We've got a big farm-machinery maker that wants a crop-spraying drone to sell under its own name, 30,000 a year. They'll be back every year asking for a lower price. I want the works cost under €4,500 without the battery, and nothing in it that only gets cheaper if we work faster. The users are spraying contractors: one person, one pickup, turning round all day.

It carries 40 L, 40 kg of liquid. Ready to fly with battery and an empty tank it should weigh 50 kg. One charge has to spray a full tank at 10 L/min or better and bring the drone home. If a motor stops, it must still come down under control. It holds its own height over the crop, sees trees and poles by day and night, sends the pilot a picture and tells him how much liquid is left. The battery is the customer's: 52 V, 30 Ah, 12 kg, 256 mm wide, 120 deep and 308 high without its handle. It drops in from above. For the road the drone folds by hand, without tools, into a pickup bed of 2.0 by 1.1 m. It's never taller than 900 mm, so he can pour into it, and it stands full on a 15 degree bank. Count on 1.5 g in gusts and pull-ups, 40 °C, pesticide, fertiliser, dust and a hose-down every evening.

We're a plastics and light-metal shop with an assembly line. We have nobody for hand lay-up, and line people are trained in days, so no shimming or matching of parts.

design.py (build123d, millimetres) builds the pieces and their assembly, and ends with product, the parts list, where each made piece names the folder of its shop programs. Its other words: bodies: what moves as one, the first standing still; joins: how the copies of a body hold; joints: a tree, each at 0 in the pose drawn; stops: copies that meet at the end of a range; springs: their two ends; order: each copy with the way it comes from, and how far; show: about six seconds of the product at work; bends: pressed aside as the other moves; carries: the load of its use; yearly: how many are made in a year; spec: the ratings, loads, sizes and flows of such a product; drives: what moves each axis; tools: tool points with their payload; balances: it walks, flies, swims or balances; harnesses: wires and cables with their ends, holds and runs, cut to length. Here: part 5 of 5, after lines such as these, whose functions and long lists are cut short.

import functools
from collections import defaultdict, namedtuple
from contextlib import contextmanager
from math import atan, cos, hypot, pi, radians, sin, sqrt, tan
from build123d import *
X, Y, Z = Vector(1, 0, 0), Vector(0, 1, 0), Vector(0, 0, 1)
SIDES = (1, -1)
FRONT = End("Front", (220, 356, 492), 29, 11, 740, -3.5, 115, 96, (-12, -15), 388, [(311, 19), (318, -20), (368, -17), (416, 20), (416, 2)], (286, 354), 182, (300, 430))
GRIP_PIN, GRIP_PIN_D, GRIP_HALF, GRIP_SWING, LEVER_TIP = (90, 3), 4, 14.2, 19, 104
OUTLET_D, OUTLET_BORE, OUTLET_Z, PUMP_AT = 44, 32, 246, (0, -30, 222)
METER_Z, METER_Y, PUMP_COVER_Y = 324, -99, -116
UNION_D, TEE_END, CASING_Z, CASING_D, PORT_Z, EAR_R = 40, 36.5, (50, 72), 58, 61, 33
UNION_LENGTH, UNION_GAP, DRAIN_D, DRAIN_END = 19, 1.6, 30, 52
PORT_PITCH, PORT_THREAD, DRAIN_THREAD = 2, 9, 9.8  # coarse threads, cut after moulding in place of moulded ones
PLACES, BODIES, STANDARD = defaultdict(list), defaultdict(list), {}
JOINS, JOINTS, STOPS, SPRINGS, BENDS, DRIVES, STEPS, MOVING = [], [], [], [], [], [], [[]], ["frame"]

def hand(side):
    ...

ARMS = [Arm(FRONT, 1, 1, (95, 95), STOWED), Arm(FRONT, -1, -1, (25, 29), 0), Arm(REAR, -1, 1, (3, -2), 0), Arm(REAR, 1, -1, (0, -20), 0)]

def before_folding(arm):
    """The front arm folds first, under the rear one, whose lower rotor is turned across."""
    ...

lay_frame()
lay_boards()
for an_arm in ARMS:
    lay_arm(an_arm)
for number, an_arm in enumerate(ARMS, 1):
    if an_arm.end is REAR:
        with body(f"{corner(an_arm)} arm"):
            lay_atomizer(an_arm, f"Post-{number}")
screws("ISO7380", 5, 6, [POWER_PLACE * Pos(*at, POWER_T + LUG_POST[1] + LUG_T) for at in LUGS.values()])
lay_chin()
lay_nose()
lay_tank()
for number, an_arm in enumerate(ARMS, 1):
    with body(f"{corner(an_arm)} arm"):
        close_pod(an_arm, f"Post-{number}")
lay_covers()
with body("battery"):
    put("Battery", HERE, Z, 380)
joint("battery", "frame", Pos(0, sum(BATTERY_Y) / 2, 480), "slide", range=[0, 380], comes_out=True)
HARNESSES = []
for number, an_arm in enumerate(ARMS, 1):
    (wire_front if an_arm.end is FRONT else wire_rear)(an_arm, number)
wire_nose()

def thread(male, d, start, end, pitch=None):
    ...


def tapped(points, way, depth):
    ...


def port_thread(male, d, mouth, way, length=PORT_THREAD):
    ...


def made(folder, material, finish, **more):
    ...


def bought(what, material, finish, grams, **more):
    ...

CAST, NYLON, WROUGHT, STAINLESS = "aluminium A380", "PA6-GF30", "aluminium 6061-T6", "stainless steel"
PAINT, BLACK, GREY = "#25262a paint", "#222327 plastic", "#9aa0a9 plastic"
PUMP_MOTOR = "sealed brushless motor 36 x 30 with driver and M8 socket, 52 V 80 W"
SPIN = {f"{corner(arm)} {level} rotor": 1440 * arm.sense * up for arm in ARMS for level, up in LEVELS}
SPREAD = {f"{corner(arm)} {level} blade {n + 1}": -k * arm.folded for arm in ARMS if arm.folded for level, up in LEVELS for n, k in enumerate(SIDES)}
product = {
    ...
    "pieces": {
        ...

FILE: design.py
        "Outlet tee": made("outlet_tee", "HDPE", BLACK, threads=[port_thread(True, UNION_D, X * k * TEE_END, -X * k) for k in SIDES] + [port_thread(True, DRAIN_D, Y * -DRAIN_END, Y, DRAIN_THREAD + 2)]),
        "Strainer": made("strainer", "PP", BLACK),
        "Strainer mesh": bought("polypropylene filter gauze, 50 mesh, cut and rolled", "PP", "white plastic", 0.4),
        "Drain cap": made("drain_cap", "PP", BLACK, threads=[port_thread(False, DRAIN_D, Z * 0, Z, DRAIN_THREAD)]),
        "Drain seal": {"bought": "ORING 23x2", "material": "rubber FKM"},
        "Union nut": made("union_nut", "PP-GF30", BLACK, threads=[port_thread(False, UNION_D, Z * 0, Z), port_thread(False, UNION_D, Z * UNION_LENGTH, -Z)]),  # the second thread is left-hand
        "Union seal": {"bought": "ORING 33x2", "material": "rubber FKM"},
        "Pump casing": made("pump_casing", "PP-GF30", BLACK, threads=[port_thread(True, UNION_D, Z * (TEE_END + UNION_GAP), Z)]),  # a left-hand thread
        "Pump can": made("pump_can", "PP-GF30", BLACK),
        "Can seal": {"bought": "ORING 48.4x2", "material": "rubber FKM"},
        "Spindle": bought("ceramic pump spindle 5 x 35 with collar", "ceramic", "white plastic", 3),
        "Impeller": made("impeller", "PPS-GF40", BLACK),
        "Impeller magnet": bought("six-pole ring magnet 22 x 12 x 14, sealed", "ferrite", BLACK, 22),
        "Magnet cup": bought("steel magnet cup of a pump coupling, 0.2 N m", "steel", "nickel", 70),
        "Pump housing": made("pump_housing", NYLON, BLACK),
        "Pump motor": bought(PUMP_MOTOR, "aluminium", PAINT, 120, threads=tapped([Y * 12.5, Y * -12.5], Z, 6)),
        "Pump shaft": bought(PUMP_MOTOR, "steel", STAINLESS, 3.5),
        "Pump guard": made("pump_guard", NYLON, BLACK),
        "Pump elbow": bought("long push-in elbow M12 x 1.5 for 10 mm tube", "PP", BLACK, 14, threads=[thread(True, 12, Z * -9, Z)]),
        "Delivery tube": bought("polyurethane tube 10 x 7, 98 Shore A, cut to 72", "TPU", BLACK, 3.5),
        "Flow meter": bought("two-channel electromagnetic flow meter with push-in sockets and empty-pipe sensing, 52 V 2 W", "PP", BLACK, 260),
        "Pump cover": made("pump_cover", "PP", "#3a3c41 plastic"),
        "Lock nut M8": {"bought": "ISO7040 M8", "finish": STAINLESS},
        "Lock nut M5": {"bought": "ISO7040 M5", "finish": STAINLESS},
        "Lock nut M3": {"bought": "ISO10511 M3", "finish": STAINLESS},
        "Washer M8": {"bought": "ISO7089 M8", "finish": STAINLESS},
        "Washer M5": {"bought": "ISO7089 M5", "finish": STAINLESS},
        "Thin nut M3": {"bought": "ISO4035 M3", "finish": STAINLESS},
        "Thin nut M8": {"bought": "ISO4035 M8", "finish": STAINLESS},
        "Dowel 5x6": {"bought": "ISO2338 5x6", "finish": STAINLESS},
        **STANDARD},
    "bodies": dict(BODIES),
    "joins": JOINS,
    "joints": JOINTS,
    "stops": STOPS,
    "springs": SPRINGS,
    "bends": BENDS,
    "drives": DRIVES,
    "balances": True,
    "tools": [{"on": "Tank-1", "at": (0, 90, 520), "payload_kg": 40}],
    "carries": [{"on": ["Load cell-1", "Load cell-2", "Load cell-3"], "newtons": 400}],
    "harnesses": HARNESSES,
    "order": STEPS[0],
    "show": [{"move": {"front right catch": GRIP_SWING}, "seconds": 0.2}, {"move": before_folding(ARMS[0]), "seconds": 0.4},
             {"move": {"front right arm": FRONT.fold}, "seconds": 0.9}, {"move": {"front right arm": 0}, "seconds": 0.9},
             {"move": {"front right latch": 0, "camera": -45, **SPREAD}, "seconds": 0.8}, {"move": {"front right catch": 0}, "seconds": 0.2},
             {"move": {**SPIN, **{f"{hand(side)} {what}": 4320 for side in SIDES for what in ("atomizer", "pump")}}, "seconds": 4, "steady": True}],
    "spec": {"grams": 50000, "size": [None, None, 780], "volts": 52,
             "loads": [{"on": f"Motor mount-{k}", "newtons": 340, "way": (0, 0, 1)} for k in (1, 4)],  # a rotor pair's thrust at 92 kg and 1.5 g
             "flows": [{"of": "water", "bar": 1, "in": (0, PUMP_AT[1], 320), "out": (side * PORT_Z, METER_Y, PUMP_AT[2] + 14), "bore": 6} for side in SIDES]},
}
